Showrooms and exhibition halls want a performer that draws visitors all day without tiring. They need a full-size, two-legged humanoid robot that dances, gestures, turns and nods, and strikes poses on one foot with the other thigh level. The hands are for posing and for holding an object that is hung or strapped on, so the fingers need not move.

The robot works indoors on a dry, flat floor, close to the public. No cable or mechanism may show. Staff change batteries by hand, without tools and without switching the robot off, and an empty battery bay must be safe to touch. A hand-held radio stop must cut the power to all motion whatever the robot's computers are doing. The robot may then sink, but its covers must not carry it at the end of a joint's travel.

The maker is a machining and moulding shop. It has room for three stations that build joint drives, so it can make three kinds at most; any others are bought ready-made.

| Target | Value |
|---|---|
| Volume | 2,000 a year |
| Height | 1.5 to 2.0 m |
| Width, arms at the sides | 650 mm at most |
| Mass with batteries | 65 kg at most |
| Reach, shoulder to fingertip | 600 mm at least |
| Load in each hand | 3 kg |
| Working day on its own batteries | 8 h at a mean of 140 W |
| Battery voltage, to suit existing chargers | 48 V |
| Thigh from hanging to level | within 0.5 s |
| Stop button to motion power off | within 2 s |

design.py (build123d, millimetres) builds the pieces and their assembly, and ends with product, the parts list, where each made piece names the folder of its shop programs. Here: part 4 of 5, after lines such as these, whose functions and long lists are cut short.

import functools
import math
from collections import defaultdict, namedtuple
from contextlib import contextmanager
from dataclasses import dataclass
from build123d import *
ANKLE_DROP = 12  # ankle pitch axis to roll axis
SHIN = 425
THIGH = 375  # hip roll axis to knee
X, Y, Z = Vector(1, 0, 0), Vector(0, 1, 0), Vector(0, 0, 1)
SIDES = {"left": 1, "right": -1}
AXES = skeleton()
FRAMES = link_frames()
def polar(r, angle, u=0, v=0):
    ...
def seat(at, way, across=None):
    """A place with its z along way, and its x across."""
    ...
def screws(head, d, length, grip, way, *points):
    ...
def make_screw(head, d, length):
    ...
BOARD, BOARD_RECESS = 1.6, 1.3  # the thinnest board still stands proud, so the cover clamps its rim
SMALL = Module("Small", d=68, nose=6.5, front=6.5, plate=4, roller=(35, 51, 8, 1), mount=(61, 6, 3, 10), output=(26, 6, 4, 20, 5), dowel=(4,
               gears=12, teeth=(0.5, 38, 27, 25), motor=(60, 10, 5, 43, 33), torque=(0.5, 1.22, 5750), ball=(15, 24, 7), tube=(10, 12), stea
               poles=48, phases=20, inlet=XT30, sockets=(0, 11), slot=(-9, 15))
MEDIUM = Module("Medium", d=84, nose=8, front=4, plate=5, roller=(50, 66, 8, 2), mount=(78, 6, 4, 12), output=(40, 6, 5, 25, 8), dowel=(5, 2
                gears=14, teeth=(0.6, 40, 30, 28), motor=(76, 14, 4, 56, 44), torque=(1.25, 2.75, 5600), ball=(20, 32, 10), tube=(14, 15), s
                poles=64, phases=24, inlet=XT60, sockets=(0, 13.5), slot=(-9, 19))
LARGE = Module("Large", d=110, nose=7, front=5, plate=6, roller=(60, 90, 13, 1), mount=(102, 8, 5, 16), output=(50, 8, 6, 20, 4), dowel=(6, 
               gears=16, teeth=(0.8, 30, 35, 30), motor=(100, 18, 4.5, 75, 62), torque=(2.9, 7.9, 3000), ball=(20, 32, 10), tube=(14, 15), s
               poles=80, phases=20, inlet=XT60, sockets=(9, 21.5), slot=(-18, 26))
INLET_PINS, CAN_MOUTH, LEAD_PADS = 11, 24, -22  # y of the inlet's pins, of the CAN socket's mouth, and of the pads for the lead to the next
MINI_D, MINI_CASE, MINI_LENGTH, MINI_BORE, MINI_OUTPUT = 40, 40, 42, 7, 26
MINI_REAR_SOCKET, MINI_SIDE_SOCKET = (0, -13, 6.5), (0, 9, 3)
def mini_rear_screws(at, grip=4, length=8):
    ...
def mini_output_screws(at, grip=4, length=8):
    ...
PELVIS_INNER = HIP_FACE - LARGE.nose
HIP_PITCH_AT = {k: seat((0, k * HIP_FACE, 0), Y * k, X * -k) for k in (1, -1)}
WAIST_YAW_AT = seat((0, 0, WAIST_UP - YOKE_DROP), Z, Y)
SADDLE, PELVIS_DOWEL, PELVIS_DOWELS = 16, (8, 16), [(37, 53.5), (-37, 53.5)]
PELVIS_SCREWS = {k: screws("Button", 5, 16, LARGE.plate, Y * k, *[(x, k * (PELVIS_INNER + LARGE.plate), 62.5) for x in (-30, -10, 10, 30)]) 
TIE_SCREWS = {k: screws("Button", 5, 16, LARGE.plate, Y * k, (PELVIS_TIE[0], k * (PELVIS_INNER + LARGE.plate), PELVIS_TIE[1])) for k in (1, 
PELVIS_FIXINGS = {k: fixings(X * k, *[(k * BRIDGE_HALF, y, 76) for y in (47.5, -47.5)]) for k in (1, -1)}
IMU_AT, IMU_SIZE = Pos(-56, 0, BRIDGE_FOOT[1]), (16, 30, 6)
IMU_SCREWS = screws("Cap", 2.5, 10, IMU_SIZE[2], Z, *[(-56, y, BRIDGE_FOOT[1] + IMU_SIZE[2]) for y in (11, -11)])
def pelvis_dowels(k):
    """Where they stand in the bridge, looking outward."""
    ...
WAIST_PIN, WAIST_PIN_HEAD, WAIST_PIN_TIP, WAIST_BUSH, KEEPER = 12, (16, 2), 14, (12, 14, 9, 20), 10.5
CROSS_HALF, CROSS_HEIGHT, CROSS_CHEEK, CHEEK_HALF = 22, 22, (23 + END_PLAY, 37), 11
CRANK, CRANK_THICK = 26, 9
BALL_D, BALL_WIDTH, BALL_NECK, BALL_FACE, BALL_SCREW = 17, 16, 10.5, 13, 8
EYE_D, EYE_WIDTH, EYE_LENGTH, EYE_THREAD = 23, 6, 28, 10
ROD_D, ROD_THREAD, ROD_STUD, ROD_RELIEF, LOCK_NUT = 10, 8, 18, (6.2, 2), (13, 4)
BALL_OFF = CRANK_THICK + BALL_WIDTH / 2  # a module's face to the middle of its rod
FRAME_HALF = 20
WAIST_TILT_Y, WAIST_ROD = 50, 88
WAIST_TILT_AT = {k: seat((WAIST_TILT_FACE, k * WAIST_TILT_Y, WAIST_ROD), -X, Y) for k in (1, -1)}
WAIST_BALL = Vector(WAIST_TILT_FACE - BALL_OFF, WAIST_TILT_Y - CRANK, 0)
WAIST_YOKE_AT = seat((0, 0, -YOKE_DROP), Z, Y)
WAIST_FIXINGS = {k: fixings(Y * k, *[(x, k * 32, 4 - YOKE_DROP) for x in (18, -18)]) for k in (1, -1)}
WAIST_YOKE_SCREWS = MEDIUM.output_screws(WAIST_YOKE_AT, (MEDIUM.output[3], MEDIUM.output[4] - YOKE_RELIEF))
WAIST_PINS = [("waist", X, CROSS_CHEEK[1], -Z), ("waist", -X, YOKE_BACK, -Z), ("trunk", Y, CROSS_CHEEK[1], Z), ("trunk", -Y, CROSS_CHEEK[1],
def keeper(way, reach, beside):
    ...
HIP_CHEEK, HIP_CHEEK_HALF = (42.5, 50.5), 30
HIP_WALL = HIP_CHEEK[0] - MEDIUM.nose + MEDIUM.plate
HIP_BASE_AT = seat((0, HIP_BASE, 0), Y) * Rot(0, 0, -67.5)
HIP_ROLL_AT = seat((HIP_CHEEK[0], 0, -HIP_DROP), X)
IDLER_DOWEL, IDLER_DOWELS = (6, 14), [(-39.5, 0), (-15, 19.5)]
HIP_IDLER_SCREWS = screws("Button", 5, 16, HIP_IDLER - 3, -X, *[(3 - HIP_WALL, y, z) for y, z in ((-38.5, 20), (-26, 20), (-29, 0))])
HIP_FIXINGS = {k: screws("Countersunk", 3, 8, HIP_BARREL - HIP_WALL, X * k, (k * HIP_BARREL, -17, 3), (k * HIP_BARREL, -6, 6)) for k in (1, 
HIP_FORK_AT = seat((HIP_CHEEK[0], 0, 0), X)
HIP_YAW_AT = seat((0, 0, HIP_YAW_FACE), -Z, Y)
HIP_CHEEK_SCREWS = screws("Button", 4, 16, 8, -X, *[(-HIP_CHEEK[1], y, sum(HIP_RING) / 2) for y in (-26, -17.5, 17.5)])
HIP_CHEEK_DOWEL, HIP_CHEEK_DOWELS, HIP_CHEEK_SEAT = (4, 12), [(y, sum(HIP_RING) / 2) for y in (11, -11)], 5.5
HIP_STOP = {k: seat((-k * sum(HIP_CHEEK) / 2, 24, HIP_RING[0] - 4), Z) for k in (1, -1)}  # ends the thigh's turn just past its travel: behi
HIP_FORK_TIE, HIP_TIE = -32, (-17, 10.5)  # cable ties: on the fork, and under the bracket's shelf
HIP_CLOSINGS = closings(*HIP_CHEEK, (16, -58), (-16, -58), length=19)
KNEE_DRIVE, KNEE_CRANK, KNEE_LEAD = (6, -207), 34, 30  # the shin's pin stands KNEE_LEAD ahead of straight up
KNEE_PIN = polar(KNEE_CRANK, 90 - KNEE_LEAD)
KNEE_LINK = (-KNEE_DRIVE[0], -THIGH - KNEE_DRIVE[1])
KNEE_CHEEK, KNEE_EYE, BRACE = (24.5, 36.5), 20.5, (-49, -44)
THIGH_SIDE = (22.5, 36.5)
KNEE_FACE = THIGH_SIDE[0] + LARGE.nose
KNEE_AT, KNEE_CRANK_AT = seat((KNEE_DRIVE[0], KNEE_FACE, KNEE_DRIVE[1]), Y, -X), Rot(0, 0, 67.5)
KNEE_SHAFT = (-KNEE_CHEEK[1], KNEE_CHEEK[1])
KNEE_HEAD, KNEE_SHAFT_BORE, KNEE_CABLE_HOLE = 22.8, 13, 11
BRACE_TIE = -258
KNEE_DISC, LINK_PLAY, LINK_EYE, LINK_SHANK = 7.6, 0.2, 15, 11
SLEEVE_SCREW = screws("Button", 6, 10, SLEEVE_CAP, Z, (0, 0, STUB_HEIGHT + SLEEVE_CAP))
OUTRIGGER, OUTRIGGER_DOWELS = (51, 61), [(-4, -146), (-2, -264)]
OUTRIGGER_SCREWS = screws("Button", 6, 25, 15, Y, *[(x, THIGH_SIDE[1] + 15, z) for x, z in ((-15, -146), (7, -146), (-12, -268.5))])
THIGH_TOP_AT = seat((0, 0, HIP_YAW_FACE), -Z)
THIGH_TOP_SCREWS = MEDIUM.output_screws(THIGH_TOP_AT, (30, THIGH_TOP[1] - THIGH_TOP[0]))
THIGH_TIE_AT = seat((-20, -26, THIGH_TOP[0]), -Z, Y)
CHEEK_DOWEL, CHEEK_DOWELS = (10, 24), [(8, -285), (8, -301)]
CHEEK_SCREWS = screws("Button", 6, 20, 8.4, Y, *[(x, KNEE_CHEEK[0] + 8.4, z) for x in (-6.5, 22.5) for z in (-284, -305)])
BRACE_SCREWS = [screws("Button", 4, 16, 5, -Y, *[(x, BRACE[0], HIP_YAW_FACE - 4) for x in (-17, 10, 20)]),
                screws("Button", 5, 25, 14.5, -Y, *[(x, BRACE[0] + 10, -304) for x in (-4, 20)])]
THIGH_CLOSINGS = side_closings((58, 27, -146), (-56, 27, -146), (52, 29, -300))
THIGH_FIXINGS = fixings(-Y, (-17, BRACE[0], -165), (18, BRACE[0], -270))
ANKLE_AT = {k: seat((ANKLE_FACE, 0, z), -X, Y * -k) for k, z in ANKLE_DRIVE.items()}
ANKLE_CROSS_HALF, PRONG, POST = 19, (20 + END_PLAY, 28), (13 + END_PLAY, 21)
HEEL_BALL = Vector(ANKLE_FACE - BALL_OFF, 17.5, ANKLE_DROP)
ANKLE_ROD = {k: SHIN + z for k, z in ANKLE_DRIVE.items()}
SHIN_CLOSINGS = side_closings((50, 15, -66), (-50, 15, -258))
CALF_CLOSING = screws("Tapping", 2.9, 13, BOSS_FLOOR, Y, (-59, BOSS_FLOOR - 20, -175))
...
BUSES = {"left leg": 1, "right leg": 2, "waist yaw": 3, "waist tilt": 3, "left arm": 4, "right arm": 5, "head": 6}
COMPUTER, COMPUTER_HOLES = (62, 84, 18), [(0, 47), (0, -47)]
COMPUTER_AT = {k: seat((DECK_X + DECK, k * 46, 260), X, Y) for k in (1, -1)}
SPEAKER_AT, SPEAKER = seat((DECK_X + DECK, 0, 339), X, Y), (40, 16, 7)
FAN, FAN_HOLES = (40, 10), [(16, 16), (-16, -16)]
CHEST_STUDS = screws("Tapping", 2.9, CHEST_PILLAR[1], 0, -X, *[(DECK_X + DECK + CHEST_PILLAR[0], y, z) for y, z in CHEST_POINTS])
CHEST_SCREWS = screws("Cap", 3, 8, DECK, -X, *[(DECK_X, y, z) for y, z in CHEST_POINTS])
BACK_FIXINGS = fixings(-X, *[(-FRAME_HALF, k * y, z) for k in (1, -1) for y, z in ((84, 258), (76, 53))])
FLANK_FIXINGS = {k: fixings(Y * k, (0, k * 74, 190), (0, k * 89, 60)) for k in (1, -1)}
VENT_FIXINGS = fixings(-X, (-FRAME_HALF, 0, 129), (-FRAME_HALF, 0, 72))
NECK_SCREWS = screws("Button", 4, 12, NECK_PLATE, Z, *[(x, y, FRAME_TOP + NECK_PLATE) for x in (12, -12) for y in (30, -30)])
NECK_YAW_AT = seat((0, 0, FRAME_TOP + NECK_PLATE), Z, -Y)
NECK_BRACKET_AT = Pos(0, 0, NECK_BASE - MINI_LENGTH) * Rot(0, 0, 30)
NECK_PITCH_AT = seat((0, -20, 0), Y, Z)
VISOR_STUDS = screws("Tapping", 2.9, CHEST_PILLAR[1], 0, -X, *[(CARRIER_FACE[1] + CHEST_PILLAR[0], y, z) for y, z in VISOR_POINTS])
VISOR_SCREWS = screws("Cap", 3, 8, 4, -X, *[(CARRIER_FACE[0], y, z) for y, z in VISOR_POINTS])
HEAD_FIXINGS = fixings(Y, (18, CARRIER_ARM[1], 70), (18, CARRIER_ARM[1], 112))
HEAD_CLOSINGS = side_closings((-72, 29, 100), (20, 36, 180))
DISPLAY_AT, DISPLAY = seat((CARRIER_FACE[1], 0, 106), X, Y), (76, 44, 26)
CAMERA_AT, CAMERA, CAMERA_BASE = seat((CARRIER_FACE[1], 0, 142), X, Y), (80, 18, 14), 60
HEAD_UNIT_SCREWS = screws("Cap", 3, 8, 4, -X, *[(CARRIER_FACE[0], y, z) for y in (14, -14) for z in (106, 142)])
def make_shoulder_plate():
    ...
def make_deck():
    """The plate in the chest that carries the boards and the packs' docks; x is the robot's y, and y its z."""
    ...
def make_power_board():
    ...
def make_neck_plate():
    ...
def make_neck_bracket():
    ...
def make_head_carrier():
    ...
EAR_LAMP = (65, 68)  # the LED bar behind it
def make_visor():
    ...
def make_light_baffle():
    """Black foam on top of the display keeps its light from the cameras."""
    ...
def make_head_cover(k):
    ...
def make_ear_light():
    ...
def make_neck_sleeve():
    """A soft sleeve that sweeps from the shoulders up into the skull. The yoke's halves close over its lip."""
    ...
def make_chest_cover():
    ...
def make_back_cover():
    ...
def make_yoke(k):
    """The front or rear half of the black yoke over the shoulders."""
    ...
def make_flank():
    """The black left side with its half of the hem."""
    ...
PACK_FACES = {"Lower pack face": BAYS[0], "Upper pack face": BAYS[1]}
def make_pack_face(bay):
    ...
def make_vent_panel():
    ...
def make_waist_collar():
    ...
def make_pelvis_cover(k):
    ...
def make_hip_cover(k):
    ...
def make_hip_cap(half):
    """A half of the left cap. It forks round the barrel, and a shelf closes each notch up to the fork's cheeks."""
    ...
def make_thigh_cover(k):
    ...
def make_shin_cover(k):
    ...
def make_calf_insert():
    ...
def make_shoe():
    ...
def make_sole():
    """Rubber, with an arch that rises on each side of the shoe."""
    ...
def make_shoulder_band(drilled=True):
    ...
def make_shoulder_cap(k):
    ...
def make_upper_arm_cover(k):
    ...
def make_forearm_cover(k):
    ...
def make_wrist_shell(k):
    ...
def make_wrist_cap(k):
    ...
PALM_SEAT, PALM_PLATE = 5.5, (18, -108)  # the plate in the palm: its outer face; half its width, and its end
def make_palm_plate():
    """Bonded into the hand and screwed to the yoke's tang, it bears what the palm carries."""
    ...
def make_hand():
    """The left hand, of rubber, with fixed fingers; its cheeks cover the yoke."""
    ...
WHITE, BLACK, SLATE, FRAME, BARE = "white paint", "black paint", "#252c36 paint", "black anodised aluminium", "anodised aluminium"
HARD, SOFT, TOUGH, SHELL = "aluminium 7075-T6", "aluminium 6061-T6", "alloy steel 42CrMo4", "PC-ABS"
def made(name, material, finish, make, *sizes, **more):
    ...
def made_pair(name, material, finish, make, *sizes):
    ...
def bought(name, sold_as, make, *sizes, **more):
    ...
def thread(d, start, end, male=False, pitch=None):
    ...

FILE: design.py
made("Shoulder plate", HARD, FRAME, make_shoulder_plate)
made("Deck", "aluminium 5052-H32", "aluminium", make_deck)
made("Power board", "FR4", "green", make_power_board)
made_pair("shoulder bracket", HARD, FRAME, make_shoulder_bracket)
made_pair("shoulder idler", HARD, FRAME, make_shoulder_idler)
made("Shoulder fork", HARD, FRAME, make_shoulder_fork)
made("Shoulder cheek", HARD, FRAME, make_shoulder_cheek)
made("Upper arm frame", HARD, BARE, make_upper_arm_frame)
made("Forearm frame", HARD, BARE, make_forearm_frame)
made("Wrist fork", HARD, BARE, make_wrist_fork)
made("Wrist block", HARD, FRAME, make_wrist_block)
made("Wrist crank", TOUGH, "blackened steel", make_wrist_crank)
made("Wrist link", "phosphor bronze", "blackened bronze", make_wrist_link)
made("Wrist pivot", TOUGH, "blackened steel", make_wrist_pivot, threads=[thread(WRIST_THREAD, (0, 0, -PIVOT_RELIEF[1]), (0, 0, -PIVOT_STUD), True)])
made("Hand yoke", TOUGH, "blackened steel", make_hand_yoke)
made("Neck plate", SOFT, BARE, make_neck_plate)
made("Neck bracket", SOFT, FRAME, make_neck_bracket)
made("Head carrier", SOFT, FRAME, make_head_carrier)

made("Visor", "PC", "#0b0d14 glossy plastic", make_visor)
made_pair("ear light", "PETG", "#dfe6ff plastic", make_ear_light)  # milky, lit from behind
made("Light baffle", "foam", "black rubber", make_light_baffle)
made("Neck sleeve", "silicone", "black rubber", make_neck_sleeve)
made("Chest cover", SHELL, WHITE, make_chest_cover)
made("Back cover", SHELL, WHITE, make_back_cover)
made_pair("flank", SHELL, BLACK, make_flank)
for name, bay in PACK_FACES.items():
    made(name, SHELL, SLATE, make_pack_face, bay)
made("Vent panel", SHELL, SLATE, make_vent_panel)
made("Waist collar", SHELL, BLACK, make_waist_collar)
made("Shoulder band", SHELL, BLACK, make_shoulder_band)
made("Calf insert", SHELL, BLACK, make_calf_insert)
made("Shoe", SHELL, WHITE, make_shoe)
made("Sole", "rubber", "black rubber", make_sole)
made_pair("hand", "rubber EPDM", "white rubber", make_hand)
made("Palm plate", "aluminium 5052-H32", "aluminium", make_palm_plate)
HALVES = {"front": 1, "rear": -1}
for half, k in HALVES.items():
    made(f"Yoke {half} cover", SHELL, BLACK, make_yoke, k)
    made(f"Pelvis {half} cover", SHELL, BLACK, make_pelvis_cover, k)
    made_pair(f"hip {half} cover", SHELL, BLACK, make_hip_cover, k)
    made_pair(f"hip cap {half} cover", SHELL, WHITE, make_hip_cap, k)
    made_pair(f"shoulder cap {half} cover", SHELL, WHITE, make_shoulder_cap, k)
    made(f"Wrist cap {half} cover", SHELL, WHITE, make_wrist_cap, k)
    made(f"Wrist {half} cover", SHELL, BLACK, make_wrist_shell, k)
for half, k in SIDES.items():
    made(f"Head {half} cover", SHELL, BLACK, make_head_cover, k)
    for limb, make in (("Thigh", make_thigh_cover), ("Shin", make_shin_cover), ("Upper arm", make_upper_arm_cover), ("Forearm", make_forearm_cover)):
        made(f"{limb} {half} cover", SHELL, WHITE, make, k)


# ---------------------------------------------------------------- placing, fastening and the order of assembly
PLACES, BODIES = defaultdict(list), defaultdict(list, pelvis=[])
JOINS, JOINTS, LOOPS, COUPLES, DRIVES, STEPS, UNITS = [], [], [], [], [], [[]], {}
Unit = namedtuple("Unit", "module link at socket fixed moving housing")
TIE_MOUNTS = {}


def xyz(vector):
    return [round(c, 5) for c in vector]


def point(frame, *at):
    return xyz((frame * Pos(*at)).position)


def heading(frame, way):
    return xyz((frame * Pos(way)).position - frame.position)


def place(piece, body, frame, joins=()):
    PLACES[piece].append(frame)
    copy = f"{piece}-{len(PLACES[piece])}"
    BODIES[body].append(copy)
    JOINS.extend([copy, other, how] for other, how in dict(joins).items())
    return copy


def step(copies, frame, way, travel):
    """way: where the copies come from, or a list of moves from their place outward."""
    moves = {"path": [heading(frame, move) for move in way]} if isinstance(way, list) else {"from": heading(frame, way), "travel": travel}
    STEPS[-1].append({"put": list(copies), **(moves if any("put" in s for s in STEPS[-1]) else {})})


def put(piece, body, way=Z, travel=60, at=Location(), joins=(), frame=None):
    """Places one copy on a link, and brings it in from way."""
    frame = frame or FRAMES[body]
    copy = place(piece, body, frame * at, joins)
    step([copy], frame, way, travel)
    return copy


@contextmanager
def aside(name, frame, way, travel=80):
    """What is put within is built on the bench first."""
    STEPS.append([])
    yield
    steps = STEPS.pop()
    STEPS[-1].append({"group": name, "steps": steps})
    step([f"@{name}"], frame, way, travel)


def reflected(at):
    """The place on the right side that answers to this one on the left."""
    plane = Plane(at)
    return Plane(*[Vector(v.X, -v.Y, v.Z) * k for v, k in ((plane.origin, 1), (plane.x_dir, -1), (plane.z_dir, 1))]).location


def fasten(body, row, k=1, frame=None):
    frame = frame or FRAMES[body]
    size = f"{'' if row.head == 'Tapping' else 'M'}{row.d}x{row.length}"
    on_cover = (row.head, row.d) in (("Cap", 3), ("Button", 2.5))  # thread lock would crack PC-ABS
    lock = "" if row.head == "Tapping" else ", nylon patch" if on_cover else ", thread lock"
    piece = f"{row.head} screw {size}{lock}"
    standard = {"Button": "ISO7380", "Cap": "ISO4762", "Countersunk": "ISO10642", "Tapping": "TAPPING"}[row.head]
    bought(piece, f"{standard} {size}", make_screw, row.head, row.d, row.length, finish="blackened steel")
    heads = [frame * (at if k > 0 else reflected(at)) for at in row.places]
    step([place(piece, body, head) for head in heads], heads[0], Z, row.length + 4)


def fit_dowels(size, body, holder, seats, k=1):
    """Dowels that are pressed in until they stand on these seats."""
    feet = [FRAMES[body] * (at if k > 0 else reflected(at)) for at in seats]
    step([place("Dowel pin {}x{}".format(*size), body, at, {holder: "press"}) for at in feet], feet[0], Z, size[1] + 4)


def hinge(name, on, moves, frame, axis, travel=None, kind="hinge"):
    JOINTS.append({"name": name, "type": kind, "on": on, "moves": moves, "at": xyz(frame.position), "axis": heading(frame, axis), **({"range": list(travel)} if travel else {})})


def drive(joint, unit, gain=1, speed=1, **more):
    m = UNITS[unit].module
    rated, peak, rpm = (m.torque[0] * m.ratio * m.efficiency, m.torque[1] * m.ratio * m.efficiency, m.torque[2] / m.ratio) if m else (5, 14, 120)
    DRIVES.append({"joint": joint, "by": [UNITS[unit].fixed, UNITS[unit].moving], "rated": round(rated * gain), "peak": round(peak * gain), "speed": round(rpm * 6 * speed), "brake": False, **more})


def fit_module(joint, m, link, at, driven, output, way=-Z):
    """Builds a joint module on the bench and screws it into the link at at. Its flange lies at output on the driven body."""
    n, case, out, rotor = m.name, FRAMES[link] * at, FRAMES[driven] * output, f"{joint} rotor"
    ball, steady, driver = Pos(0, 0, m.z_ball), Pos(0, 0, m.z_steady), Pos(0, 0, m.z_board) * Rot(0, 180, 0)
    with aside(f"{joint} module", case, way, 12):
        housing = put(f"{n} housing", link, frame=case)
        stator = put(f"{n} stator", link, -Z, 40, frame=case, joins={housing: "glue"})  # a jig in the housing's notches clocks its pins
        shield = put(f"{n} bearing shield", link, Z, 50, frame=case, joins={housing: "glue"})
        rings = place(f"{n} rotor bearing outer ring", link, case * ball, {shield: "glue"}), place(f"{n} rotor bearing inner ring", rotor, case * ball)
        step(rings, case, -Z, 40)
        sun = put(f"{n} sun gear", rotor, Z, 65, frame=case, joins={rings[1]: "press"})  # the inner ring is backed for this, and the sun for the rotor
        with aside(rotor, case, -Z, 60):
            shaft = put(f"{n} rotor shaft", rotor, frame=case, joins={sun: "press"})
            magnets = put(f"{n} rotor", rotor, Z, 50, frame=case, joins={shaft: "glue"})
            put(f"{n} rotor encoder ring", rotor, -Z, 10, frame=case, joins={shaft: "glue"})
        put(f"{n} ring gear", link, Z, 40, frame=case, joins={housing: "glue"})
        put("Dowel pin 3x6", link, X, 15, m.pin, frame=case, joins={housing: "press"})
        with aside(f"{joint} output", case, Z, 70):
            flange = put(f"{n} output flange", driven, frame=out)
            tube = put(f"{n} cable tube", driven, -Z, 10, frame=out, joins={flange: "glue"})
            d, length, proud = m.dowel
            step([place(f"Dowel pin {d}x{length}", driven, out * Pos(u, v, proud - length), {flange: "press"}) for u, v in m.dowels], case, Z, length + 2)
            rollers = place(f"{n} output bearing inner ring", driven, out, {flange: "press"}), place(f"{n} output bearing outer ring", link, case)
            step(rollers, case, -Z, 70)
            gear = put(f"{n} output gear", driven, -Z, 70, frame=out, joins={rollers[0]: "press"})
        put(f"{n} lock ring", link, Z, 15, frame=case)  # set with thread lock
        step([place(f"{n} tube bearing outer ring", rotor, case * steady, {shaft: "press"}), place(f"{n} tube bearing inner ring", driven, out * steady, {tube: "glue"})], case, -Z, 15)
        put(f"{n} output encoder ring", driven, -Z, 10, frame=out, joins={tube: "glue"})
        board = put(f"{n} driver board", link, -Z, 10, driver, frame=case, joins={stator: "solder"})
        if m != SMALL:  # a small module's lead is braided
            put("Lead bushing", link, -Z, 10, driver, frame=case, joins={board: "snap"})
        with aside(f"{joint} cover", case, -Z, 15):
            cover = put(f"{n} end cover", link, frame=case)
            put(f"{n} gap pad", link, Z, 10, frame=case, joins={cover: "glue"})
        fasten(link, m.cover_screws(at))
    fasten(link, m.mount_screws(at))
    hinge(rotor, link, rotor, case, Z)
    axis = Vector(next(j["axis"] for j in JOINTS if j["name"] == joint))
    COUPLES.append({"follows": rotor, "drive": joint, "ratio": m.ratio * round(axis.dot(Vector(heading(case, Z)))), "between": [sun, gear], "unit": True})
    UNITS[joint] = Unit(m, link, at, board, stator, magnets, housing)


def fit_mini(joint, link, at, driven, output, row):
    case = place("Miniature actuator case", link, FRAMES[link] * at)
    out = place("Miniature actuator output", driven, FRAMES[driven] * output)
    step([case, out], FRAMES[link] * at, Z, 50)
    fasten(link, row)
    UNITS[joint] = Unit(None, link, at, case, case, out, case)


def fit_halves(limb, body, closing, fixing=(), way=X, travel=60, then=()):
    for half, k in (HALVES if way == X else SIDES).items():
        put(f"{limb} {half} cover", body, [way * k * travel, *then])
    for row in (*fixing, *closing):
        fasten(body, row)


def fit_bushes(piece, body, holder, *seats, travel=12):
    for at in seats:
        put(piece, body, Z, travel, frame=FRAMES[body] * at, joins={holder: "press"})


def fit_crank_drive(name, link, at, toward, anchor, length):
    """A small module with its crank, turned so that a rod of this length reaches the anchor. At rest the crank points toward +y or -y."""
    case = FRAMES[link] * at
    a = (case.inverse() * anchor).position - Z * BALL_OFF
    swing = math.degrees(math.acos((a.length ** 2 + CRANK ** 2 - length ** 2) / (2 * CRANK * math.hypot(a.X, a.Y))))
    turns = [math.degrees(math.atan2(a.Y, a.X)) + k * swing for k in (1, -1)]
    FRAMES[name] = case * Rot(0, 0, max(turns, key=lambda t: toward * heading(at * Rot(0, 0, t), X)[1]))
    hinge(name, link, name, case, Z)  # cranks and links have no range of their own, but swing only as far as their loops take them
    fit_module(name, SMALL, link, at, name, Rot(0, 0, 30))
    put("Crank", name, Z, 10)
    fasten(name, SMALL.output_screws(Rot(0, 0, 30)))


def fit_rod(piece, crank, driven, anchor):
    """A push rod from a crank to the ball at anchor, whose z is the way its screw comes from."""
    name, pin = crank.replace("crank", "rod"), FRAMES[crank] * Pos(CRANK, 0, BALL_OFF)
    along = (pin.position - anchor.position).normalized()
    eyes = []
    for ball, way in ((pin, along), (anchor, -along)):
        bolt = Vector(heading(ball, Z))
        eyes.append(seat(ball.position, way, bolt - way * bolt.dot(way)))
    FRAMES[name] = eyes[0]
    with aside(name, pin, Z, 14):
        put(piece, name)
        for eye, ball, body in zip(eyes, (pin, anchor), (crank, driven)):
            put("Lock nut", name, Z, 20, Pos(0, 0, -EYE_LENGTH - LOCK_NUT[1]) * Rot(0, 0, 30), frame=eye)  # tightened in a jig that sets the length and the eyes' angle
            step([place("Rod end", name, eye), place("Rod end ball", body, ball)], eye, Z, 15)
    for ball, body in ((pin, crank), (anchor, driven)):
        fasten(body, screws("Button", BALL_SCREW, 25, BALL_WIDTH, Z, (0, 0, BALL_WIDTH / 2)), frame=ball)
    hinge(name, crank, name, pin, Z, kind="ball")
    LOOPS.append({"between": [name, driven], "at": xyz(anchor.position), "axis": heading(anchor, Z), "type": "ball"})


def build_pelvis():
    bridge = put("Pelvis bridge", "pelvis")
    for k in (1, -1):
        fit_dowels(PELVIS_DOWEL, "pelvis", bridge, pelvis_dowels(k))
    fit_module("waist yaw", MEDIUM, "pelvis", WAIST_YAW_AT, "waist", WAIST_YOKE_AT)
    put("Inertial unit", "pelvis", Z, 20, IMU_AT)
    fasten("pelvis", IMU_SCREWS)
    for side, k in SIDES.items():
        with aside(f"{side} pelvis side", FRAMES["pelvis"], Y * k):
            put("Pelvis side", "pelvis", at=Pos(0, (k - 1) * (PELVIS_INNER + LARGE.plate / 2), 0))
            fit_module(f"{side} hip pitch", LARGE, "pelvis", HIP_PITCH_AT[k], f"{side} hip", HIP_BASE_AT if k > 0 else reflected(HIP_BASE_AT))
            if k > 0:
                put("Pelvis tie", "pelvis", -Y, 10)
                fasten("pelvis", TIE_SCREWS[k])
        fasten("pelvis", PELVIS_SCREWS[k])
    fasten("pelvis", TIE_SCREWS[-1])
    for half, k in HALVES.items():
        put(f"Pelvis {half} cover", "pelvis", X * k, 80)
        fasten("pelvis", PELVIS_FIXINGS[k])


def fit_idle_cheek(piece, bearing, at, fork, journal_link, idler, row):
    """The bearing is pressed to its shoulder first. The cheek slips over it and is bonded where the screws bring it, so nothing presses through the balls."""
    outer = place(f"{bearing} outer ring", fork, FRAMES[fork] * at)
    step([outer, place(f"{bearing} inner ring", journal_link, FRAMES[fork] * at, {idler: "press"})], FRAMES[fork], -X, 15)
    put(piece, fork, -X, 20, joins={outer: "glue"})
    fasten(fork, row)


def build_hip(side, k):
    hip, fork, hand = f"{side} hip", f"{side} hip fork", side.capitalize()
    with aside(f"{hip} bracket", FRAMES[hip], Y * k, 60):
        bracket = put(f"{hand} hip bracket", hip)
        fit_dowels(IDLER_DOWEL, hip, bracket, [seat((IDLER_DOWEL[1] - HIP_WALL, y, z), -X) for y, z in IDLER_DOWELS], k)
    fasten(hip, LARGE.output_screws(HIP_BASE_AT), k)
    fit_module(f"{side} hip roll", MEDIUM, hip, HIP_ROLL_AT, fork, HIP_FORK_AT)
    idler = put(f"{hand} hip idler", hip, -X, 20)
    fasten(hip, HIP_IDLER_SCREWS, k)
    for half, way in HALVES.items():
        put(f"{hand} hip {half} cover", hip, X * way, 50)
        fasten(hip, HIP_FIXINGS[way], k)
    with aside(fork, FRAMES[fork], X, 20):
        ring = put("Hip fork", fork)
        fit_dowels(HIP_CHEEK_DOWEL, fork, ring, [seat((HIP_CHEEK_SEAT - HIP_CHEEK[0], y, z), -X) for y, z in HIP_CHEEK_DOWELS])
        fit_module(f"{side} hip yaw", MEDIUM, fork, HIP_YAW_AT, f"{side} thigh", THIGH_TOP_AT)
    fasten(fork, MEDIUM.output_screws(HIP_FORK_AT))
    fit_idle_cheek("Hip cheek", "Hip idler bearing", seat((-HIP_CHEEK[0], 0, 0), -X), fork, hip, idler, HIP_CHEEK_SCREWS)
    put("Stop pin", fork, -Z, 20, HIP_STOP[k], {"Hip cheek-1" if k > 0 else "Hip fork-2": "press"})


def build_leg(side):
    thigh, shin, crank, link = (f"{side} {name}" for name in ("thigh", "shin", "knee crank", "knee link"))
    bend = AXES[f"{side} knee"].angle
    FRAMES[crank] = FRAMES[thigh] * KNEE_AT * Rot(0, 0, 90 + KNEE_LEAD + bend)
    u, v = polar(KNEE_CRANK, 90 - KNEE_LEAD - bend, *KNEE_DRIVE)
    FRAMES[link] = FRAMES[thigh] * Pos(u, KNEE_FACE + KNEE_DISC + LINK_PLAY, v)
    hinge(crank, thigh, crank, FRAMES[crank], Z)
    hinge(link, crank, link, FRAMES[link], Y)
    LOOPS.append({"between": [link, shin], "at": point(FRAMES[link], KNEE_LINK[0], 0, KNEE_LINK[1]), "axis": heading(FRAMES[link], Y)})

    with aside(f"{side} thigh frame", FRAMES[thigh], -Z, 20):
        frame = put("Thigh frame", thigh)
        fit_dowels(CHEEK_DOWEL, thigh, frame, [seat((x, THIGH_SIDE[1] - 1 - CHEEK_DOWEL[1], z), Y) for x, z in CHEEK_DOWELS])
        fit_dowels(IDLER_DOWEL, thigh, frame, [seat((x, THIGH_SIDE[1] - IDLER_DOWEL[1] / 2, z), Y) for x, z in OUTRIGGER_DOWELS])
        cheek = put("Knee cheek", thigh, Y, 20)
        fasten(thigh, CHEEK_SCREWS)
        put("Knee bush", thigh, Y, 15, seat((0, KNEE_SHAFT[1], -THIGH), -Y), {cheek: "press"})
    fasten(thigh, THIGH_TOP_SCREWS)
    TIE_MOUNTS[thigh] = put("Tie mount", thigh, -Z, 10, THIGH_TIE_AT, {frame: "glue"})
    fit_module(crank, LARGE, thigh, KNEE_AT, crank, KNEE_CRANK_AT)
    wheel = put("Knee crank", crank, Z, 15)
    fasten(crank, LARGE.output_screws(KNEE_CRANK_AT))
    with aside(f"{side} lower leg", FRAMES[shin], -Y, 30):
        post = build_lower_leg(side)
    with aside(f"{side} thigh brace", FRAMES[thigh], -Y, 20):
        brace = put("Thigh brace", thigh)
        put("Knee bush", thigh, Y, 15, seat((0, -KNEE_CHEEK[1], -THIGH), Y), {brace: "press"})
    for row in BRACE_SCREWS:
        fasten(thigh, row)
    with aside(link, FRAMES[link], Y, 15):
        bar = put("Knee link", link)
        for u, v in ((0, 0), KNEE_LINK):
            put("Link bush", link, Y, 15, seat((u, 0, v), Y), {bar: "press"})
    for (u, v), body, stub in (((0, 0), crank, wheel), (KNEE_LINK, shin, post)):
        pin = FRAMES[link] * seat((u, -LINK_PLAY, v), Y)
        put("Pin sleeve", body, Z, 20, frame=pin, joins={stub: "glue"})
        fasten(body, SLEEVE_SCREW, frame=pin)
    with aside(f"{side} knee outrigger", FRAMES[thigh], Y, 30):
        outrigger = put("Knee outrigger", thigh)
        put("Crank bush", thigh, -Y, 30, seat((KNEE_DRIVE[0], OUTRIGGER[0], KNEE_DRIVE[1]), Y), {outrigger: "press"})
    fasten(thigh, OUTRIGGER_SCREWS)
    fit_halves(f"{side.capitalize()} hip cap", f"{side} hip fork", [HIP_CLOSINGS], travel=100, then=[Y * SIDES[side] * 200])
    fit_halves("Thigh", thigh, [THIGH_CLOSINGS], [THIGH_FIXINGS], Y)


def heel_ball(side, k):
    return FRAMES[f"{side} foot"] * seat((HEEL_BALL.X, k * HEEL_BALL.Y, HEEL_BALL.Z), Y * k)


def build_lower_leg(side):
    shin, cross, foot = (f"{side} {name}" for name in ("shin", "ankle cross", "foot"))
    spine = put("Shin frame", shin)
    put("Knee shaft", shin, -Y, 70, seat((0, 0, 0), Y, -Z), {spine: "press"})
    pin = put("Knee pin", shin, Y, 45, seat((KNEE_PIN[0], KNEE_FACE + KNEE_DISC, KNEE_PIN[1]), Y), {spine: "press"})
    for k in (1, -1):
        put("Knee thrust washer", shin, Y * k, 20, seat((0, k * KNEE_HEAD, 0), Y * k))
        fit_crank_drive(f"{side} ankle crank {(3 - k) // 2}", shin, ANKLE_AT[k], k, heel_ball(side, k), ANKLE_ROD[k])
    with aside(foot, FRAMES[shin], -Z, 50):
        post = put("Ankle post", foot)
        with aside(cross, FRAMES[foot], Z, 40):
            block = put("Ankle cross", cross)
            fit_bushes("Pivot bush", cross, block, *[at for k in (1, -1) for at in (seat((0, k * (ANKLE_CROSS_HALF + 1), 0), Y * k), seat((k * 13, 0, -ANKLE_DROP), X * k))])
        put("Dowel pin 8x40", foot, X, 45, seat((-20, 0, 0), X), {post: "press"})
    put("Dowel pin 8x55", shin, Y * SIDES[side], 60, seat((0, -27.5, -SHIN), Y), {spine: "press"})
    for k, piece in ((1, "Long ankle rod"), (-1, "Short ankle rod")):
        fit_rod(piece, f"{side} ankle crank {(3 - k) // 2}", foot, heel_ball(side, k))
    fit_halves("Shin", shin, [SHIN_CLOSINGS, CALF_CLOSING], [*SHIN_FIXINGS.values(), *TAB_SCREWS.values()], Y)
    put("Calf insert", shin, -X, 40)
    fasten(shin, CALF_FIXINGS)
    shoe = put("Shoe", foot, [-Z * 30, X * 20 - Z * 32, -Z * 50])
    plate = put("Foot plate", foot, -Z, 10)
    fasten(foot, FOOT_SCREWS)
    put("Sole", foot, -Z, 30, joins={plate: "glue", shoe: "glue"})
    return pin


def waist_ball(k):
    return FRAMES["waist"] * seat((WAIST_BALL.X, k * WAIST_BALL.Y, 0), Y * k)


def fit_waist_pins(link, holder):
    for _, way, reach, beside in [pin for pin in WAIST_PINS if pin[0] == link]:
        put("Waist pin" if reach == CROSS_CHEEK[1] else "Long waist pin", link, way, reach - WAIST_PIN_TIP + 2, seat((0, 0, 0), way), {holder: "press"})
        fasten(link, keeper(way, reach, beside))

def build_trunk():
    yoke = put("Waist yoke", "waist")
    fasten("waist", WAIST_YOKE_SCREWS)
    with aside("waist cross", FRAMES["waist"], Z, 30):
        cross = put("Waist cross", "waist cross")
        fit_bushes("Waist bush", "waist cross", cross, *[seat(way * (CROSS_HALF + 1), way) for way in (X, -X, Y, -Y)])
    fit_waist_pins("waist", yoke)
    with aside("trunk", FRAMES["trunk"], Z, 40):
        frame = put("Trunk frame", "trunk")
        for side, k in SIDES.items():
            fit_crank_drive(f"{side} waist crank", "trunk", WAIST_TILT_AT[k], -k, waist_ball(k), WAIST_ROD)
            with aside(f"{side} shoulder plate", FRAMES["trunk"], Y * k):
                put("Shoulder plate", "trunk", at=Rot(0, 0, 90 - 90 * k))
                fit_module(f"{side} shoulder pitch", SMALL, "trunk", SHOULDER_PITCH_AT[k], f"{side} shoulder", SHOULDER_BASE_AT if k > 0 else reflected(SHOULDER_BASE_AT))
            fasten("trunk", SHOULDER_PLATE_SCREWS[k])
    fit_waist_pins("trunk", frame)
    for side, k in SIDES.items():
        fit_rod("Waist rod", f"{side} waist crank", "waist", waist_ball(k))
    for k in (1, -1):
        put("Waist collar", "waist", Y * k, 70, Rot(0, 0, 90 - 90 * k))
        fasten("waist", WAIST_FIXINGS[k])


def build_electronics():
    trunk, deck_at = FRAMES["trunk"], seat((DECK_X, 0, 0), X, Y)
    step([place("Deck standoff", "trunk", trunk * seat((FRAME_HALF, y, z), X)) for y, z in DECK_POINTS], trunk, X, 15)
    with aside("deck", trunk, X, 20):
        deck = put("Deck", "trunk", at=deck_at)
        step([place("Pack buffer", "trunk", trunk * seat((DECK_X, y, z + 20), -X), {deck: "glue"}) for y in (BUFFER_Y, -BUFFER_Y) for z in BAYS], trunk, -X, 10)
    fasten("trunk", screws("Cap", 3, 8, DECK, X, *[(DECK_X + DECK, y, z) for y, z in DECK_POINTS]))
    for z in DOCKS:
        dock = trunk * deck_at * Pos(0, z)
        step([place("Battery dock", "trunk", dock), *[place(piece, "trunk", dock * Pos(u, v)) for piece, c in CONTACTS.items() for u, v in c.places]], trunk, X, 22)
    fasten("trunk", DOCK_SCREWS)
    put("Stop receiver", "trunk", X, 20, RECEIVER_AT)
    fasten("trunk", RECEIVER_SCREWS)
    put("Speaker", "trunk", X, 15, SPEAKER_AT, {deck: "glue"})
    step([place("Board standoff", "trunk", trunk * POWER_AT * Pos(u, v, -POWER_STANDOFF)) for u, v in POWER_HOLES], trunk, X, 15)
    put("Power board", "trunk", X, 20, POWER_AT)
    fasten("trunk", screws("Cap", 3, 6, BOARD, Z, *[(u, v, BOARD) for u, v in POWER_HOLES]), frame=trunk * POWER_AT)
    for piece, at in (("Motion computer", COMPUTER_AT[1]), ("Vision computer", COMPUTER_AT[-1])):
        put(piece, "trunk", X, 20, at)
        fasten("trunk", screws("Cap", 3, 6, FEET, Z, *[(u, v, FEET) for u, v in COMPUTER_HOLES]), frame=trunk * at)
        put("Fan", "trunk", X, 20, at * Pos(0, 0, COMPUTER[2]))
        fasten("trunk", screws("Button", 3, 16, FAN[1], Z, *[(u, v, COMPUTER[2] + FAN[1]) for u, v in FAN_HOLES]), frame=trunk * at)


def build_neck():
    with aside("neck drive", FRAMES["trunk"], Z, 20):
        put("Neck plate", "trunk")
        fit_mini("neck yaw", "trunk", NECK_YAW_AT, "neck", NECK_BRACKET_AT, mini_rear_screws(NECK_YAW_AT))
    fasten("trunk", NECK_SCREWS)
    put("Neck bracket", "neck")
    fasten("neck", mini_output_screws(NECK_BRACKET_AT))
    fit_mini("neck pitch", "neck", NECK_PITCH_AT, "head", NECK_PITCH_AT, mini_rear_screws(NECK_PITCH_AT))
    put("Head carrier", "head", Y, 20)
    fasten("head", mini_output_screws(NECK_PITCH_AT))


def cover_trunk():
    put("Neck sleeve", "trunk", [Z * 17, Vector(18, -6, 14), Vector(13, -4, 220)])
    for (half, k), panel, row in zip(HALVES.items(), ("Chest cover", "Back cover"), (CHEST_SCREWS, BACK_FIXINGS)):
        with aside(f"trunk {half} shell", FRAMES["trunk"], X * k, 130):
            yoke = put(f"Yoke {half} cover", "trunk")
            put(panel, "trunk", X * k, 30, joins={yoke: "glue"})
            if k > 0:
                step([place("Chest pillar", "trunk", FRAMES["trunk"] * at) for at in CHEST_STUDS.places], FRAMES["trunk"], -X, 15)
        fasten("trunk", row)
    for side, k in SIDES.items():
        put(f"{side.capitalize()} flank", "trunk", Y * k, 130)
        fasten("trunk", FLANK_FIXINGS[k])
    put("Vent panel", "trunk", -X, 100)
    fasten("trunk", VENT_FIXINGS)
    for piece, z in PACK_FACES.items():
        with aside(piece.lower().replace(" face", ""), FRAMES["trunk"], -X, 160):
            pack = put("Battery pack", "trunk", at=Pos(0, 0, z), joins={"Trunk frame-1": "snap"})
            put(piece, "trunk", -X, 20, joins={pack: "glue"})


def build_head():
    display = put("Face display", "head", X, 20, DISPLAY_AT)
    put("Light baffle", "head", Z, 40, joins={display: "glue"})
    put("Camera pair", "head", X, 20, CAMERA_AT)
    fasten("head", HEAD_UNIT_SCREWS)
    with aside("visor", FRAMES["head"], X, 80):
        put("Visor", "head")
        step([place("Chest pillar", "head", FRAMES["head"] * at) for at in VISOR_STUDS.places], FRAMES["head"], -X, 15)  # the same pillars as in the chest
    fasten("head", VISOR_SCREWS)
    for side, k in SIDES.items():
        with aside(f"head {side} side", FRAMES["head"], Y * k, 60):
            cover = put(f"Head {side} cover", "head")
            light = put(f"{side.capitalize()} ear light", "head", Y * k, 20, joins={cover: "glue"})
            put("Ear lamp", "head", Y * -k, 80, Pos(0, (k - 1) * sum(EAR_LAMP) / 2, 0), {light: "glue"})
    for row in (HEAD_FIXINGS, HEAD_CLOSINGS):
        fasten("head", row)


def build_shoulder(side, k):
    shoulder, fork, hand = f"{side} shoulder", f"{side} shoulder fork", side.capitalize()
    bracket = put(f"{hand} shoulder bracket", shoulder, Y * k, 20)
    fasten(shoulder, SMALL.output_screws(SHOULDER_BASE_AT), k)
    TIE_MOUNTS[shoulder] = put("Tie mount", shoulder, Y * k, 10, SHOULDER_TIE_AT[k], {bracket: "glue"})
    fit_module(f"{side} shoulder roll", SMALL, shoulder, SHOULDER_ROLL_AT * Rot(0, 0, 90 * k), fork, SHOULDER_ROLL_AT)
    idler = put(f"{hand} shoulder idler", shoulder, -X, 20)
    fasten(shoulder, SHOULDER_IDLER_SCREWS, k)
    put("Shoulder band", shoulder, Y * k, 100, Rot(0, 0, 90 - 90 * k))
    fasten(shoulder, BAND_FIXINGS, k)
    with aside(fork, FRAMES[fork], X, 20):
        build_arm(side)
        build_wrist(side, k)
    fasten(fork, SMALL.output_screws(SHOULDER_ROLL_AT))
    fit_idle_cheek("Shoulder cheek", "Shoulder idler bearing", seat((-SHOULDER_CHEEK[0], 0, 0), -X), fork, shoulder, idler, SHOULDER_CHEEK_SCREWS)
    fit_halves(f"{hand} shoulder cap", fork, [SHOULDER_CLOSINGS], travel=80)


def build_arm(side):
    fork, upper, fore = (f"{side} {name}" for name in ("shoulder fork", "upper arm", "forearm"))
    put("Shoulder fork", fork)
    fit_module(f"{side} shoulder yaw", SMALL, fork, SHOULDER_YAW_AT, upper, UPPER_ARM_AT, [-Z * 11, -Y * 70])
    frame = put("Upper arm frame", upper, -Z, 20)
    fasten(upper, SMALL.output_screws(UPPER_ARM_AT))
    TIE_MOUNTS[upper] = put("Tie mount", upper, X, 20, ARM_TIE_AT, {frame: "glue"})
    fit_module(f"{side} elbow", SMALL, upper, ELBOW_AT, fore, FOREARM_AT)
    fit_halves("Upper arm", upper, [UPPER_ARM_CLOSINGS], way=Y)
    with aside(fore, FRAMES[fore], Y, 20):
        put("Forearm frame", fore)
        fit_mini(f"{side} forearm twist", fore, TWIST_AT, f"{side} wrist fork", WRIST_FORK_AT, TWIST_SCREWS)
    fasten(fore, SMALL.output_screws(FOREARM_AT))


def build_wrist(side, k):
    fork, wrist, crank, link, hand = (f"{side} {name}" for name in ("wrist fork", "wrist", "wrist crank", "wrist link", "hand"))
    bend = AXES[f"{side} wrist roll"].angle * k
    FRAMES[crank] = FRAMES[wrist] * WRIST_ROLL_AT * Pos(0, 0, MINI_LENGTH) * Rot(0, 0, bend)
    FRAMES[link] = FRAMES[wrist] * Pos(-YOKE_CHEEK[1] - 0.2, *polar(WRIST_CRANK, -bend, 0, WRIST_SPAN))
    hinge(crank, wrist, crank, FRAMES[crank], Z)
    hinge(link, crank, link, FRAMES[link], X)
    LOOPS.append({"between": [link, hand], "at": point(FRAMES[link], 0, 0, -WRIST_SPAN), "axis": heading(FRAMES[link], X)})

    put("Wrist fork", fork, -Z, 20)
    fasten(fork, WRIST_FORK_SCREWS)
    with aside(wrist, FRAMES[fork], -Y, 20):
        block = put("Wrist block", wrist)
        fit_mini(f"{side} wrist pitch", wrist, WRIST_PITCH_AT, fork, WRIST_PITCH_AT, WRIST_PITCH_SCREWS)
        fit_mini(crank, wrist, WRIST_ROLL_AT, crank, WRIST_CRANK_AT, WRIST_ROLL_SCREWS)
        put("Wrist crank", crank, Z, 10)
        fasten(crank, mini_output_screws(WRIST_CRANK_AT, 3))
        with aside(f"{side} hand yoke", FRAMES[hand], -Z, 40):
            yoke = put("Hand yoke", hand)
            fit_bushes("Wrist bush", hand, yoke, *[seat(X * way * (YOKE_CHEEK[0] - 1), X * -way) for way in (1, -1)])
        for way in (1, -1):
            put("Wrist pivot", wrist, X * way, 12, seat(X * way * WRIST_HALF[0], X * way))  # set with thread lock
        put("Wrist link", link, -X, 10)
        for body, z in ((crank, 0), (hand, -WRIST_SPAN)):
            put("Wrist link screw", body, Z, 10, frame=FRAMES[link] * seat((0.2, 0, z), -X))
        for half, way in HALVES.items():
            put(f"Wrist {half} cover", wrist, X * way, 40, joins={block: "glue"})
    fasten(fork, mini_output_screws(WRIST_PITCH_AT))
    fit_halves("Forearm", f"{side} forearm", [FOREARM_CLOSINGS], [FOREARM_FIXINGS], Y)
    fit_halves("Wrist cap", fork, WRIST_CLOSINGS)
    with aside(hand, FRAMES[hand], -Z, 100):
        skin = put(f"{side.capitalize()} hand", hand)
        put("Palm plate", hand, Z, 135, seat((0, -TANG if k > 0 else PALM_SEAT, 0), -Y), {skin: "glue"})
    fasten(hand, screws("Cap", 3, 8, PALM_SEAT - TANG, -Y, *[(x, -PALM_SEAT, z) for x, z in HAND_SCREW_POINTS]), k)


def list_drives():
    """Two cranks share the waist's tilt and each ankle: they turn together for pitch and against each other for roll."""
    # Their torques and speeds are those in mid travel, with one axis at work
    for joint in AXES:
        if joint in UNITS:
            drive(joint, joint)
    pairs = [("waist", "left waist crank", "right waist crank", WAIST_BALL)]
    for side in SIDES:
        drive(f"{side} knee", f"{side} knee crank")
        drive(f"{side} wrist roll", f"{side} wrist crank")
        pairs.append((f"{side} ankle", f"{side} ankle crank 1", f"{side} ankle crank 2", HEEL_BALL))
    for joint, first, second, ball in pairs:
        drive(f"{joint} pitch", first, -2 * ball.X / CRANK, -CRANK / ball.X, **{"with": f"{joint} roll"})
        drive(f"{joint} roll", second, 2 * ball.Y / CRANK, min(CRANK / ball.Y, 1), **{"with": f"{joint} pitch"})


def build_robot():
    for name, p in AXES.items():
        hinge(name, p.on, p.moves, FRAMES[p.moves], p.axis, [end - p.angle for end in p.travel])
    build_pelvis()
    for side, k in SIDES.items():
        build_hip(side, k)
        build_leg(side)
    build_trunk()
    build_electronics()
    build_neck()
    cover_trunk()
    build_head()
    for side, k in SIDES.items():
        build_shoulder(side, k)
    list_drives()


# ---------------------------------------------------------------- wiring
# VBAT, 48 V 56 A: two packs, each behind its own 30 A fuse, through their docks; feeds both computers through 1 A fuses, and the stop receiver.
# Each pack tells the motion computer by a presence line and CAN that it is in and on, so that the robot knows when the other may be pulled.
# VDRIVE, 48 V 55 A: VBAT behind the power board's switch. The motion computer's RUN line and the stop receiver's two contacts lie in series at its gate.
# At the remote's stop button, or if its signal is lost, the receiver tells the computer to let the robot sink, and a second later cuts VDRIVE by itself.
# Each branch of VDRIVE has a fuse that its wires bear, and a CAN pair, and runs from driver to driver through the hollow shafts:
#   legs, 25 A: hip pitch, roll and yaw, knee, and behind 15 A two ankle cranks; arms, 10 A: shoulder pitch, roll and yaw, elbow, and behind 5 A forearm and wrist, on 6 A contacts;
#   waist yaw, 15 A, and behind 1 A the inertial unit; waist tilt, 15 A: two cranks; head, 2 A: neck yaw and pitch, face display.
# The controller shares each branch's current among its drives: the fuse's rating on average, and twice that for the tenths of a second of a jump.
# Each stator's pins are soldered into its driver board, which also reads both encoder rings. No joint has a brake.
# The computers give 12 V to their fans, 5 V to the cameras, and drive the speaker; the face display gives 5 V to the ear lamps.
# Plugs that carry the packs' voltage are rated 100 V or more; JST GH, rated 50 V, carries only signals and the low supplies.
HARNESSES = []
# Where a cable ends: its plug, the pins that its wires take in turn, and a second plug for the CAN pair
End = namedtuple("End", "plug pins can", defaults=(range(1, 16), None))
SIGNAL, LABEL, BRAID = 0.05, {"keyed": "label"}, {"cover": "braid"}
THIN = {"skin": "PTFE flex"}  # cables that share a bore, in waist and neck, have this thin and slippery skin, and no cover
TORSION, HIP_WIRE = {"strands": 2, **THIN}, "1.0 mm2"
USB_LEAD = ("4x0.05 screened robot cable, USB 2.0 with a twisted 90 ohm pair", 2)


def on(link, *points, k=1):
    return [point(FRAMES[link], x, k * y, z) for x, y, z in points]


def plug(copy, kind, frame, at, out, row, **more):
    return {"on": copy, "by": kind, "at": point(frame, *at), "out": heading(frame, out), "row": heading(frame, row), **LABEL, **more}


def tie(copy, link, at, along):
    return {"tie": copy, "at": point(FRAMES[link], *at), "along": heading(FRAMES[link], along)}


def tape(copy, link, at, along):
    return {"by": "tape", "on": copy, "at": point(FRAMES[link], *at), "along": heading(FRAMES[link], along)}


def breakout(link, at, along):
    return {"at": point(FRAMES[link], *at), "along": heading(FRAMES[link], along)}


def case_of(joint):
    return FRAMES[UNITS[joint].link] * UNITS[joint].at


def socket(joint, which, **more):
    """A miniature actuator's rear or side socket. The housings go on once the wires are threaded."""
    return plug(UNITS[joint].socket, "Nano-Fit 1x4", case_of(joint), *{"rear": (MINI_REAR_SOCKET, -Z), "side": (MINI_SIDE_SOCKET, Y)}[which], X, fitted_in_place=True, **more)


def on_driver(joint, ref, **more):
    return {"board": UNITS[joint].socket, "ref": ref, "out": heading(case_of(joint), Y), **LABEL, **more}


def inlet(joint, **more):
    return End(on_driver(joint, "J2", **more), (2, 1), on_driver(joint, "J3", **more))


def lead(joint, fused=False, **more):
    """A driver's pads. The lead comes with its far plugs on; its bare end is threaded and soldered here."""
    pads = on_driver(joint, "J1", by="solder", fitted_in_place=True, **more)
    return End(dict(pads, out=heading(case_of(joint), Vector(0, 0.87, -0.5) if UNITS[joint].module != SMALL else Vector(0, 0.96, -0.28))), (5 if fused else 1, 2, 3, 4))


def on_power_board(name, turn, **more):
    return {"board": "Power board-1", "ref": POWER_REFS[name], "out": heading(FRAMES["trunk"] * POWER_AT * turn, Y), **LABEL, **more}


def outlet(name, **more):
    turn = Rot(0, 0, POWER_SOCKETS[name].turn)
    power = on_power_board(name, turn, **more)
    return End(power, (2, 1), on_power_board(f"{name} CAN", turn, **more)) if POWER_SOCKETS[name].beside else power


def port(computer, kind, y, out, x=54):
    """A socket in a computer's upper or lower face."""
    return plug(f"{computer} computer-1", kind, FRAMES["trunk"], (x, y, COMPUTER_AT[1].position.Z + out.Z * COMPUTER[1] / 2), out, Y)


def staked(joint):
    """From a driver's pads to the bead of glue that keeps pull and twist from them."""
    m, case = UNITS[joint].module, case_of(joint)
    return 10 if m != SMALL else 8, {"by": "glue", "on": UNITS[joint].socket, "at": point(case, 0, LEAD_PADS + 10, m.z_parts - (2.1 if m == SMALL else 3.4)), "along": heading(case, Y)}


def bore(joint):
    """From a driver's pads out through its hollow shaft."""
    z = UNITS[joint].module.z_parts
    return [point(case_of(joint), *at) for at in ((0, -3, z - 1), (0, -0.5, z + 9), (0, -1, z / 2), (0, 0, -4))]


def supply(gauge, amps, net="+48V"):
    size = gauge if isinstance(gauge, str) else f"AWG{gauge}"
    return [(net, f"{size} red", amps), ("GND", f"{size} black", amps)]


def bus(gauge, amps, branch=None, fused=False):
    """48 V and a CAN pair; from the power board, the nets have their branch's names."""
    pair = [f"CAN{BUSES[branch]}_{pole}>CAN_{pole}" if branch else f"CAN_{pole}" for pole in "HL"]
    source = f"{rail(branch)}>" if branch else "FUSED>" * fused
    fine = "AWG26" if gauge in (22, 24, 26) else "AWG28"  # the miniature actuators' contacts take nothing thinner
    return [*supply(gauge, amps, f"{source}+48V"), (pair[0], f"{fine} yellow", SIGNAL), (pair[1], f"{fine} green", SIGNAL)]


def rail(branch):
    return "VBAT" if "pack" in branch else branch.upper().replace(" ", "_")


def signals(*nets):
    return [(net, f"AWG28 {('yellow', 'green')[i % 2]}", SIGNAL) for i, net in enumerate(nets)]


def harness(name, after, start, end, wires, *way, strands=1, skin="silicone", cable=None, **cover):
    """Wires from pin to pin. The way lists free lengths, lists of points, and holds.

    A CAN pair with a plug of its own branches off at the nearest hold; that stretch has two lengths, the supply's and the pair's. A cover ends at the holds.
    With strands, so many wires share each pole of the supply, together in its solder cup or twin ferrule. With a cable (kind, diameter), the wires are its cores.
    """
    run, holds, ends, tails, pins = ["start"], {}, {}, [], []
    for item in way:
        if isinstance(item, dict):
            holds[f"hold {len(holds) + 1}"] = item
        run += [f"hold {len(holds)}"] if isinstance(item, dict) else item if isinstance(item, list) else [item]
    for key, item in (("start", start), ("end", end)):
        item = item if isinstance(item, End) else End(item)
        ends[key] = item.plug
        pins.append([*[f"{key}.{pin}" for pin in item.pins], f"{key} CAN.1", f"{key} CAN.2"])
        if item.can:
            ends[f"{key} CAN"] = item.can
            held = [i for i, part in enumerate(run) if isinstance(part, str) and part in holds]
            tail = ["start CAN", *run[1:held[0] + 1]] if key == "start" else [*run[held[-1]:], "end CAN"]
            tails.append({"via": [part[1] if isinstance(part, tuple) else part for part in tail], "cover": "twisted"})
    run = [*[part[0] if isinstance(part, tuple) else part for part in run], "end"]
    first, last = (run.index("hold 1"), run.index("hold 2")) if cover and holds else (0, len(run) - 1)
    runs = [{"via": part, **more} for part, more in ((run[:first + 1], {}), (run[first:last + 1], cover), (run[last:], {})) if len(part) > 1]
    if cable:
        cores = [[net, str(pin), str(pin), size.split()[1], amps] for pin, (net, size, amps) in enumerate(wires, 1)]
        content = {"cables": [{"kind": cable[0], "d": cable[1], "from": "start", "to": "end", "cores": cores}]}
    else:
        counts = [strands if i < 2 else 1 for i in range(len(wires))]
        content = {"wires": [[net, first, last, f"{size} {skin}", amps / n] for (net, size, amps), n, first, last in zip(wires, counts, *pins) for _ in range(n)]}
    HARNESSES.append({"name": name.capitalize(), "after": after, "ends": ends, "holds": holds, "runs": runs + tails, **content})


def onward(joint, to, plugged, wires, length, *way):
    """A module's lead to the next one: fitted on the bench, and tied and plugged in once that is in place."""
    made_here = UNITS[to].module
    end = inlet(to, after=f"@{to} module") if made_here else socket(to, "rear", after=plugged)
    way = [dict(item, after=plugged) if isinstance(item, dict) else item for item in way]
    harness(f"{to} cable", f"@{joint} module", lead(joint, fused=not made_here), end, wires, *staked(joint), length, bore(joint), *way, **BRAID if UNITS[joint].module == SMALL else TORSION)


def wire_leg(side, k):
    hip, fork, thigh, shin = (f"{side} {name}" for name in ("hip", "hip fork", "thigh", "shin"))
    knee, ankle, copy = f"{side} knee crank", f"{side} ankle crank", (3 - k) // 2
    harness(f"{side} leg cable", f"@{hip} pitch module", outlet(f"{side} leg", after="Power board-1"), inlet(f"{hip} pitch"), bus(16, 18, f"{side} leg"),
            (36, 38), breakout("trunk", (40, 8 * k, 48), Vector(-0.9, 0, -0.4)), 185, on("trunk", (10, 5, 42), (-2, 3, 15), k=k), on("pelvis", (-2, 3, 130), k=k),
            breakout("pelvis", (-2, 3 * k, 66), -Z), (28, 50), **TORSION)
    onward(f"{hip} pitch", f"{hip} roll", f"@{hip} roll module", bus(HIP_WIRE, 18), 122, on(hip, (0, -42, 0), (0, -30, 3), k=k),
           tie(f"{side.capitalize()} hip bracket-1", hip, (0, HIP_TIE[0] * k, HIP_TIE[1] - 2.6), Y * k), (46, 65), on(hip, (-3, -6, 11), (-11, -1, 15), (-20, 0, 15), (-25, 0, 8), k=k))
    onward(f"{hip} roll", f"{hip} yaw", f"@{fork}", bus(HIP_WIRE, 18), 120, on(fork, (48, 0, -2), (52, 0, -16)),
           tie(f"Hip fork-{copy}", fork, (HIP_CHEEK[1] - 1.4, 0, HIP_FORK_TIE), -Z), (41, 65), on(fork, (55, 0, -50), (50, 0, -62)))
    onward(f"{hip} yaw", knee, f"@{knee} module", bus(HIP_WIRE, 18), 125, on(thigh, (-1, -1, -139), (-8, -9, -149)),
           tie(TIE_MOUNTS[thigh], thigh, point(THIGH_TIE_AT, 0, 0, 5.7), -Y), (39, 60), on(thigh, (-14, -39, -149), (-6, -43.5, -154)))
    harness(f"{ankle} 1 cable", f"@{ankle} 2 module", lead(knee, fused=True, after=f"@{side} thigh brace"), inlet(f"{ankle} 1"), bus(18, 8, fused=True),
            90, on(thigh, (4, -42, -211), (4, -50, -204), (3, -56, -214)), dict(tie(f"Thigh brace-{copy}", thigh, (3, BRACE[0] - 2.4, BRACE_TIE), -Z), after=f"@{side} thigh brace"),
            235, on(thigh, (4, -52, -305), (2, -47, -340), (0, -47, -366), (0, -36, -THIGH)), on(shin, (0, -20, 0), (0, -6, -1), (0, 0, -10), (5, 0, -22), (17, 0, -42)),
            breakout(shin, (26, 0, -62), Vector(0.6, 0, -0.8)), (42, 55), on(shin, (38, 0, -86)))
    harness(f"{ankle} 2 cable", f"@{ankle} 2 module", lead(f"{ankle} 1"), inlet(f"{ankle} 2"), bus(18, 6), 130, on(shin, (41, 0, -144), (44, -5, -135), (46, -13, -136), (46, -17, -148)),
            breakout(shin, (45, -17, -236), -Z), (42, 62), on(shin, (44, -15, -249), (43, -7, -254), (42.6, 0, -248)))


def wire_arm(side, k):
    shoulder, fork, upper, fore, wrist = (f"{side} {name}" for name in ("shoulder", "shoulder fork", "upper arm", "forearm", "wrist"))
    elbow, twist, copy = f"{side} elbow", f"{fore} twist", (3 - k) // 2
    ties = [tie("Deck-1", "trunk", (DECK_X + DECK + 2.1, k * (DECK_TIE + 3.6), z), Z) for z in DECK_TIES]
    harness(f"{side} arm cable", "Power board-1", outlet(f"{side} arm"), inlet(f"{shoulder} pitch"), bus(20, 6, f"{side} arm"),
            (70, 85), on("trunk", (58, 94, 149), (54, 94, 170), k=k), ties[0], 55.5, ties[1], (65, 80), on("trunk", (51, 93, 283), (46, 94, 302), k=k))
    onward(f"{shoulder} pitch", f"{shoulder} roll", f"@{shoulder} roll module", bus(20, 6), 124,
           on(shoulder, *[(x, k * y, k * z) for x, y, z in ((0, -45, 0), (-2, -38, -3), (-8, -37, -14), (-14, -37, -20), (-20, -38, -17))]),
           tie(TIE_MOUNTS[shoulder], shoulder, point(SHOULDER_TIE_AT[k], 0, 0, 5.3), Z * k), (17, 34))
    onward(f"{shoulder} roll", f"{shoulder} yaw", f"@{fork}", bus(20, 6), 110, on(fork, (39, 0, -2), (43, 0, -15)),
           tie(f"Shoulder fork-{copy}", fork, (SHOULDER_CHEEK[1] + 2.1, 0, SHOULDER_FORK_TIE), -Z), (49, 65), on(fork, (43, 0, -60), (42, 0, -76)))
    onward(f"{shoulder} yaw", elbow, f"@{elbow} module", bus(20, 6), 119, on(upper, (-1, -1, -146), (-11, -9, -165)),
           tie(TIE_MOUNTS[upper], upper, point(ARM_TIE_AT, 0, 0, 5.3), -Z), (62, 76), on(upper, (-10, -16, -195), (-2, -21, -206), (-2, -24, -220)))
    onward(elbow, twist, f"@{fore}", bus(22, 4, fused=True), 94, on(fore, (0, 35, -3), (0, 38.5, -12)),
           tie(f"Forearm frame-{copy}", fore, (0, ELBOW_FACE + ELBOW_CHEEK - ELBOW_GROOVE + 1.6, FOREARM_TIE), -Z), 90, on(fore, (0, 38.5, -42), (0, 34, -53), (0, 22, -58), (-6, 8, -62), (-13, 0, -76)))
    harness(f"{wrist} pitch cable", f"@{wrist}", socket(twist, "side"), socket(f"{wrist} pitch", "rear"), bus(24, 2.7), 256,
            on(fore, (21, 0, -89), (27, 0, -81), (22, 0, -70), (8, 0, -67), (0, 0, -78), (0, 0, -100)),
            on(f"{wrist} fork", (0, 0, 94), (0, -8, 86), (0, -21, 84.5), (0, -29, 72), (0, -30, 0), (0, -26, -12)), **BRAID)
    harness(f"{wrist} roll cable", UNITS[f"{wrist} pitch"].socket, socket(f"{wrist} pitch", "side"), socket(f"{wrist} crank", "side", after=UNITS[f"{wrist} crank"].socket), bus(24, 1.5), 39,
            on(wrist, (1, -15, 19), (6, -13.5, 22.5), (11, -8, 20), (14, -2, 22)))
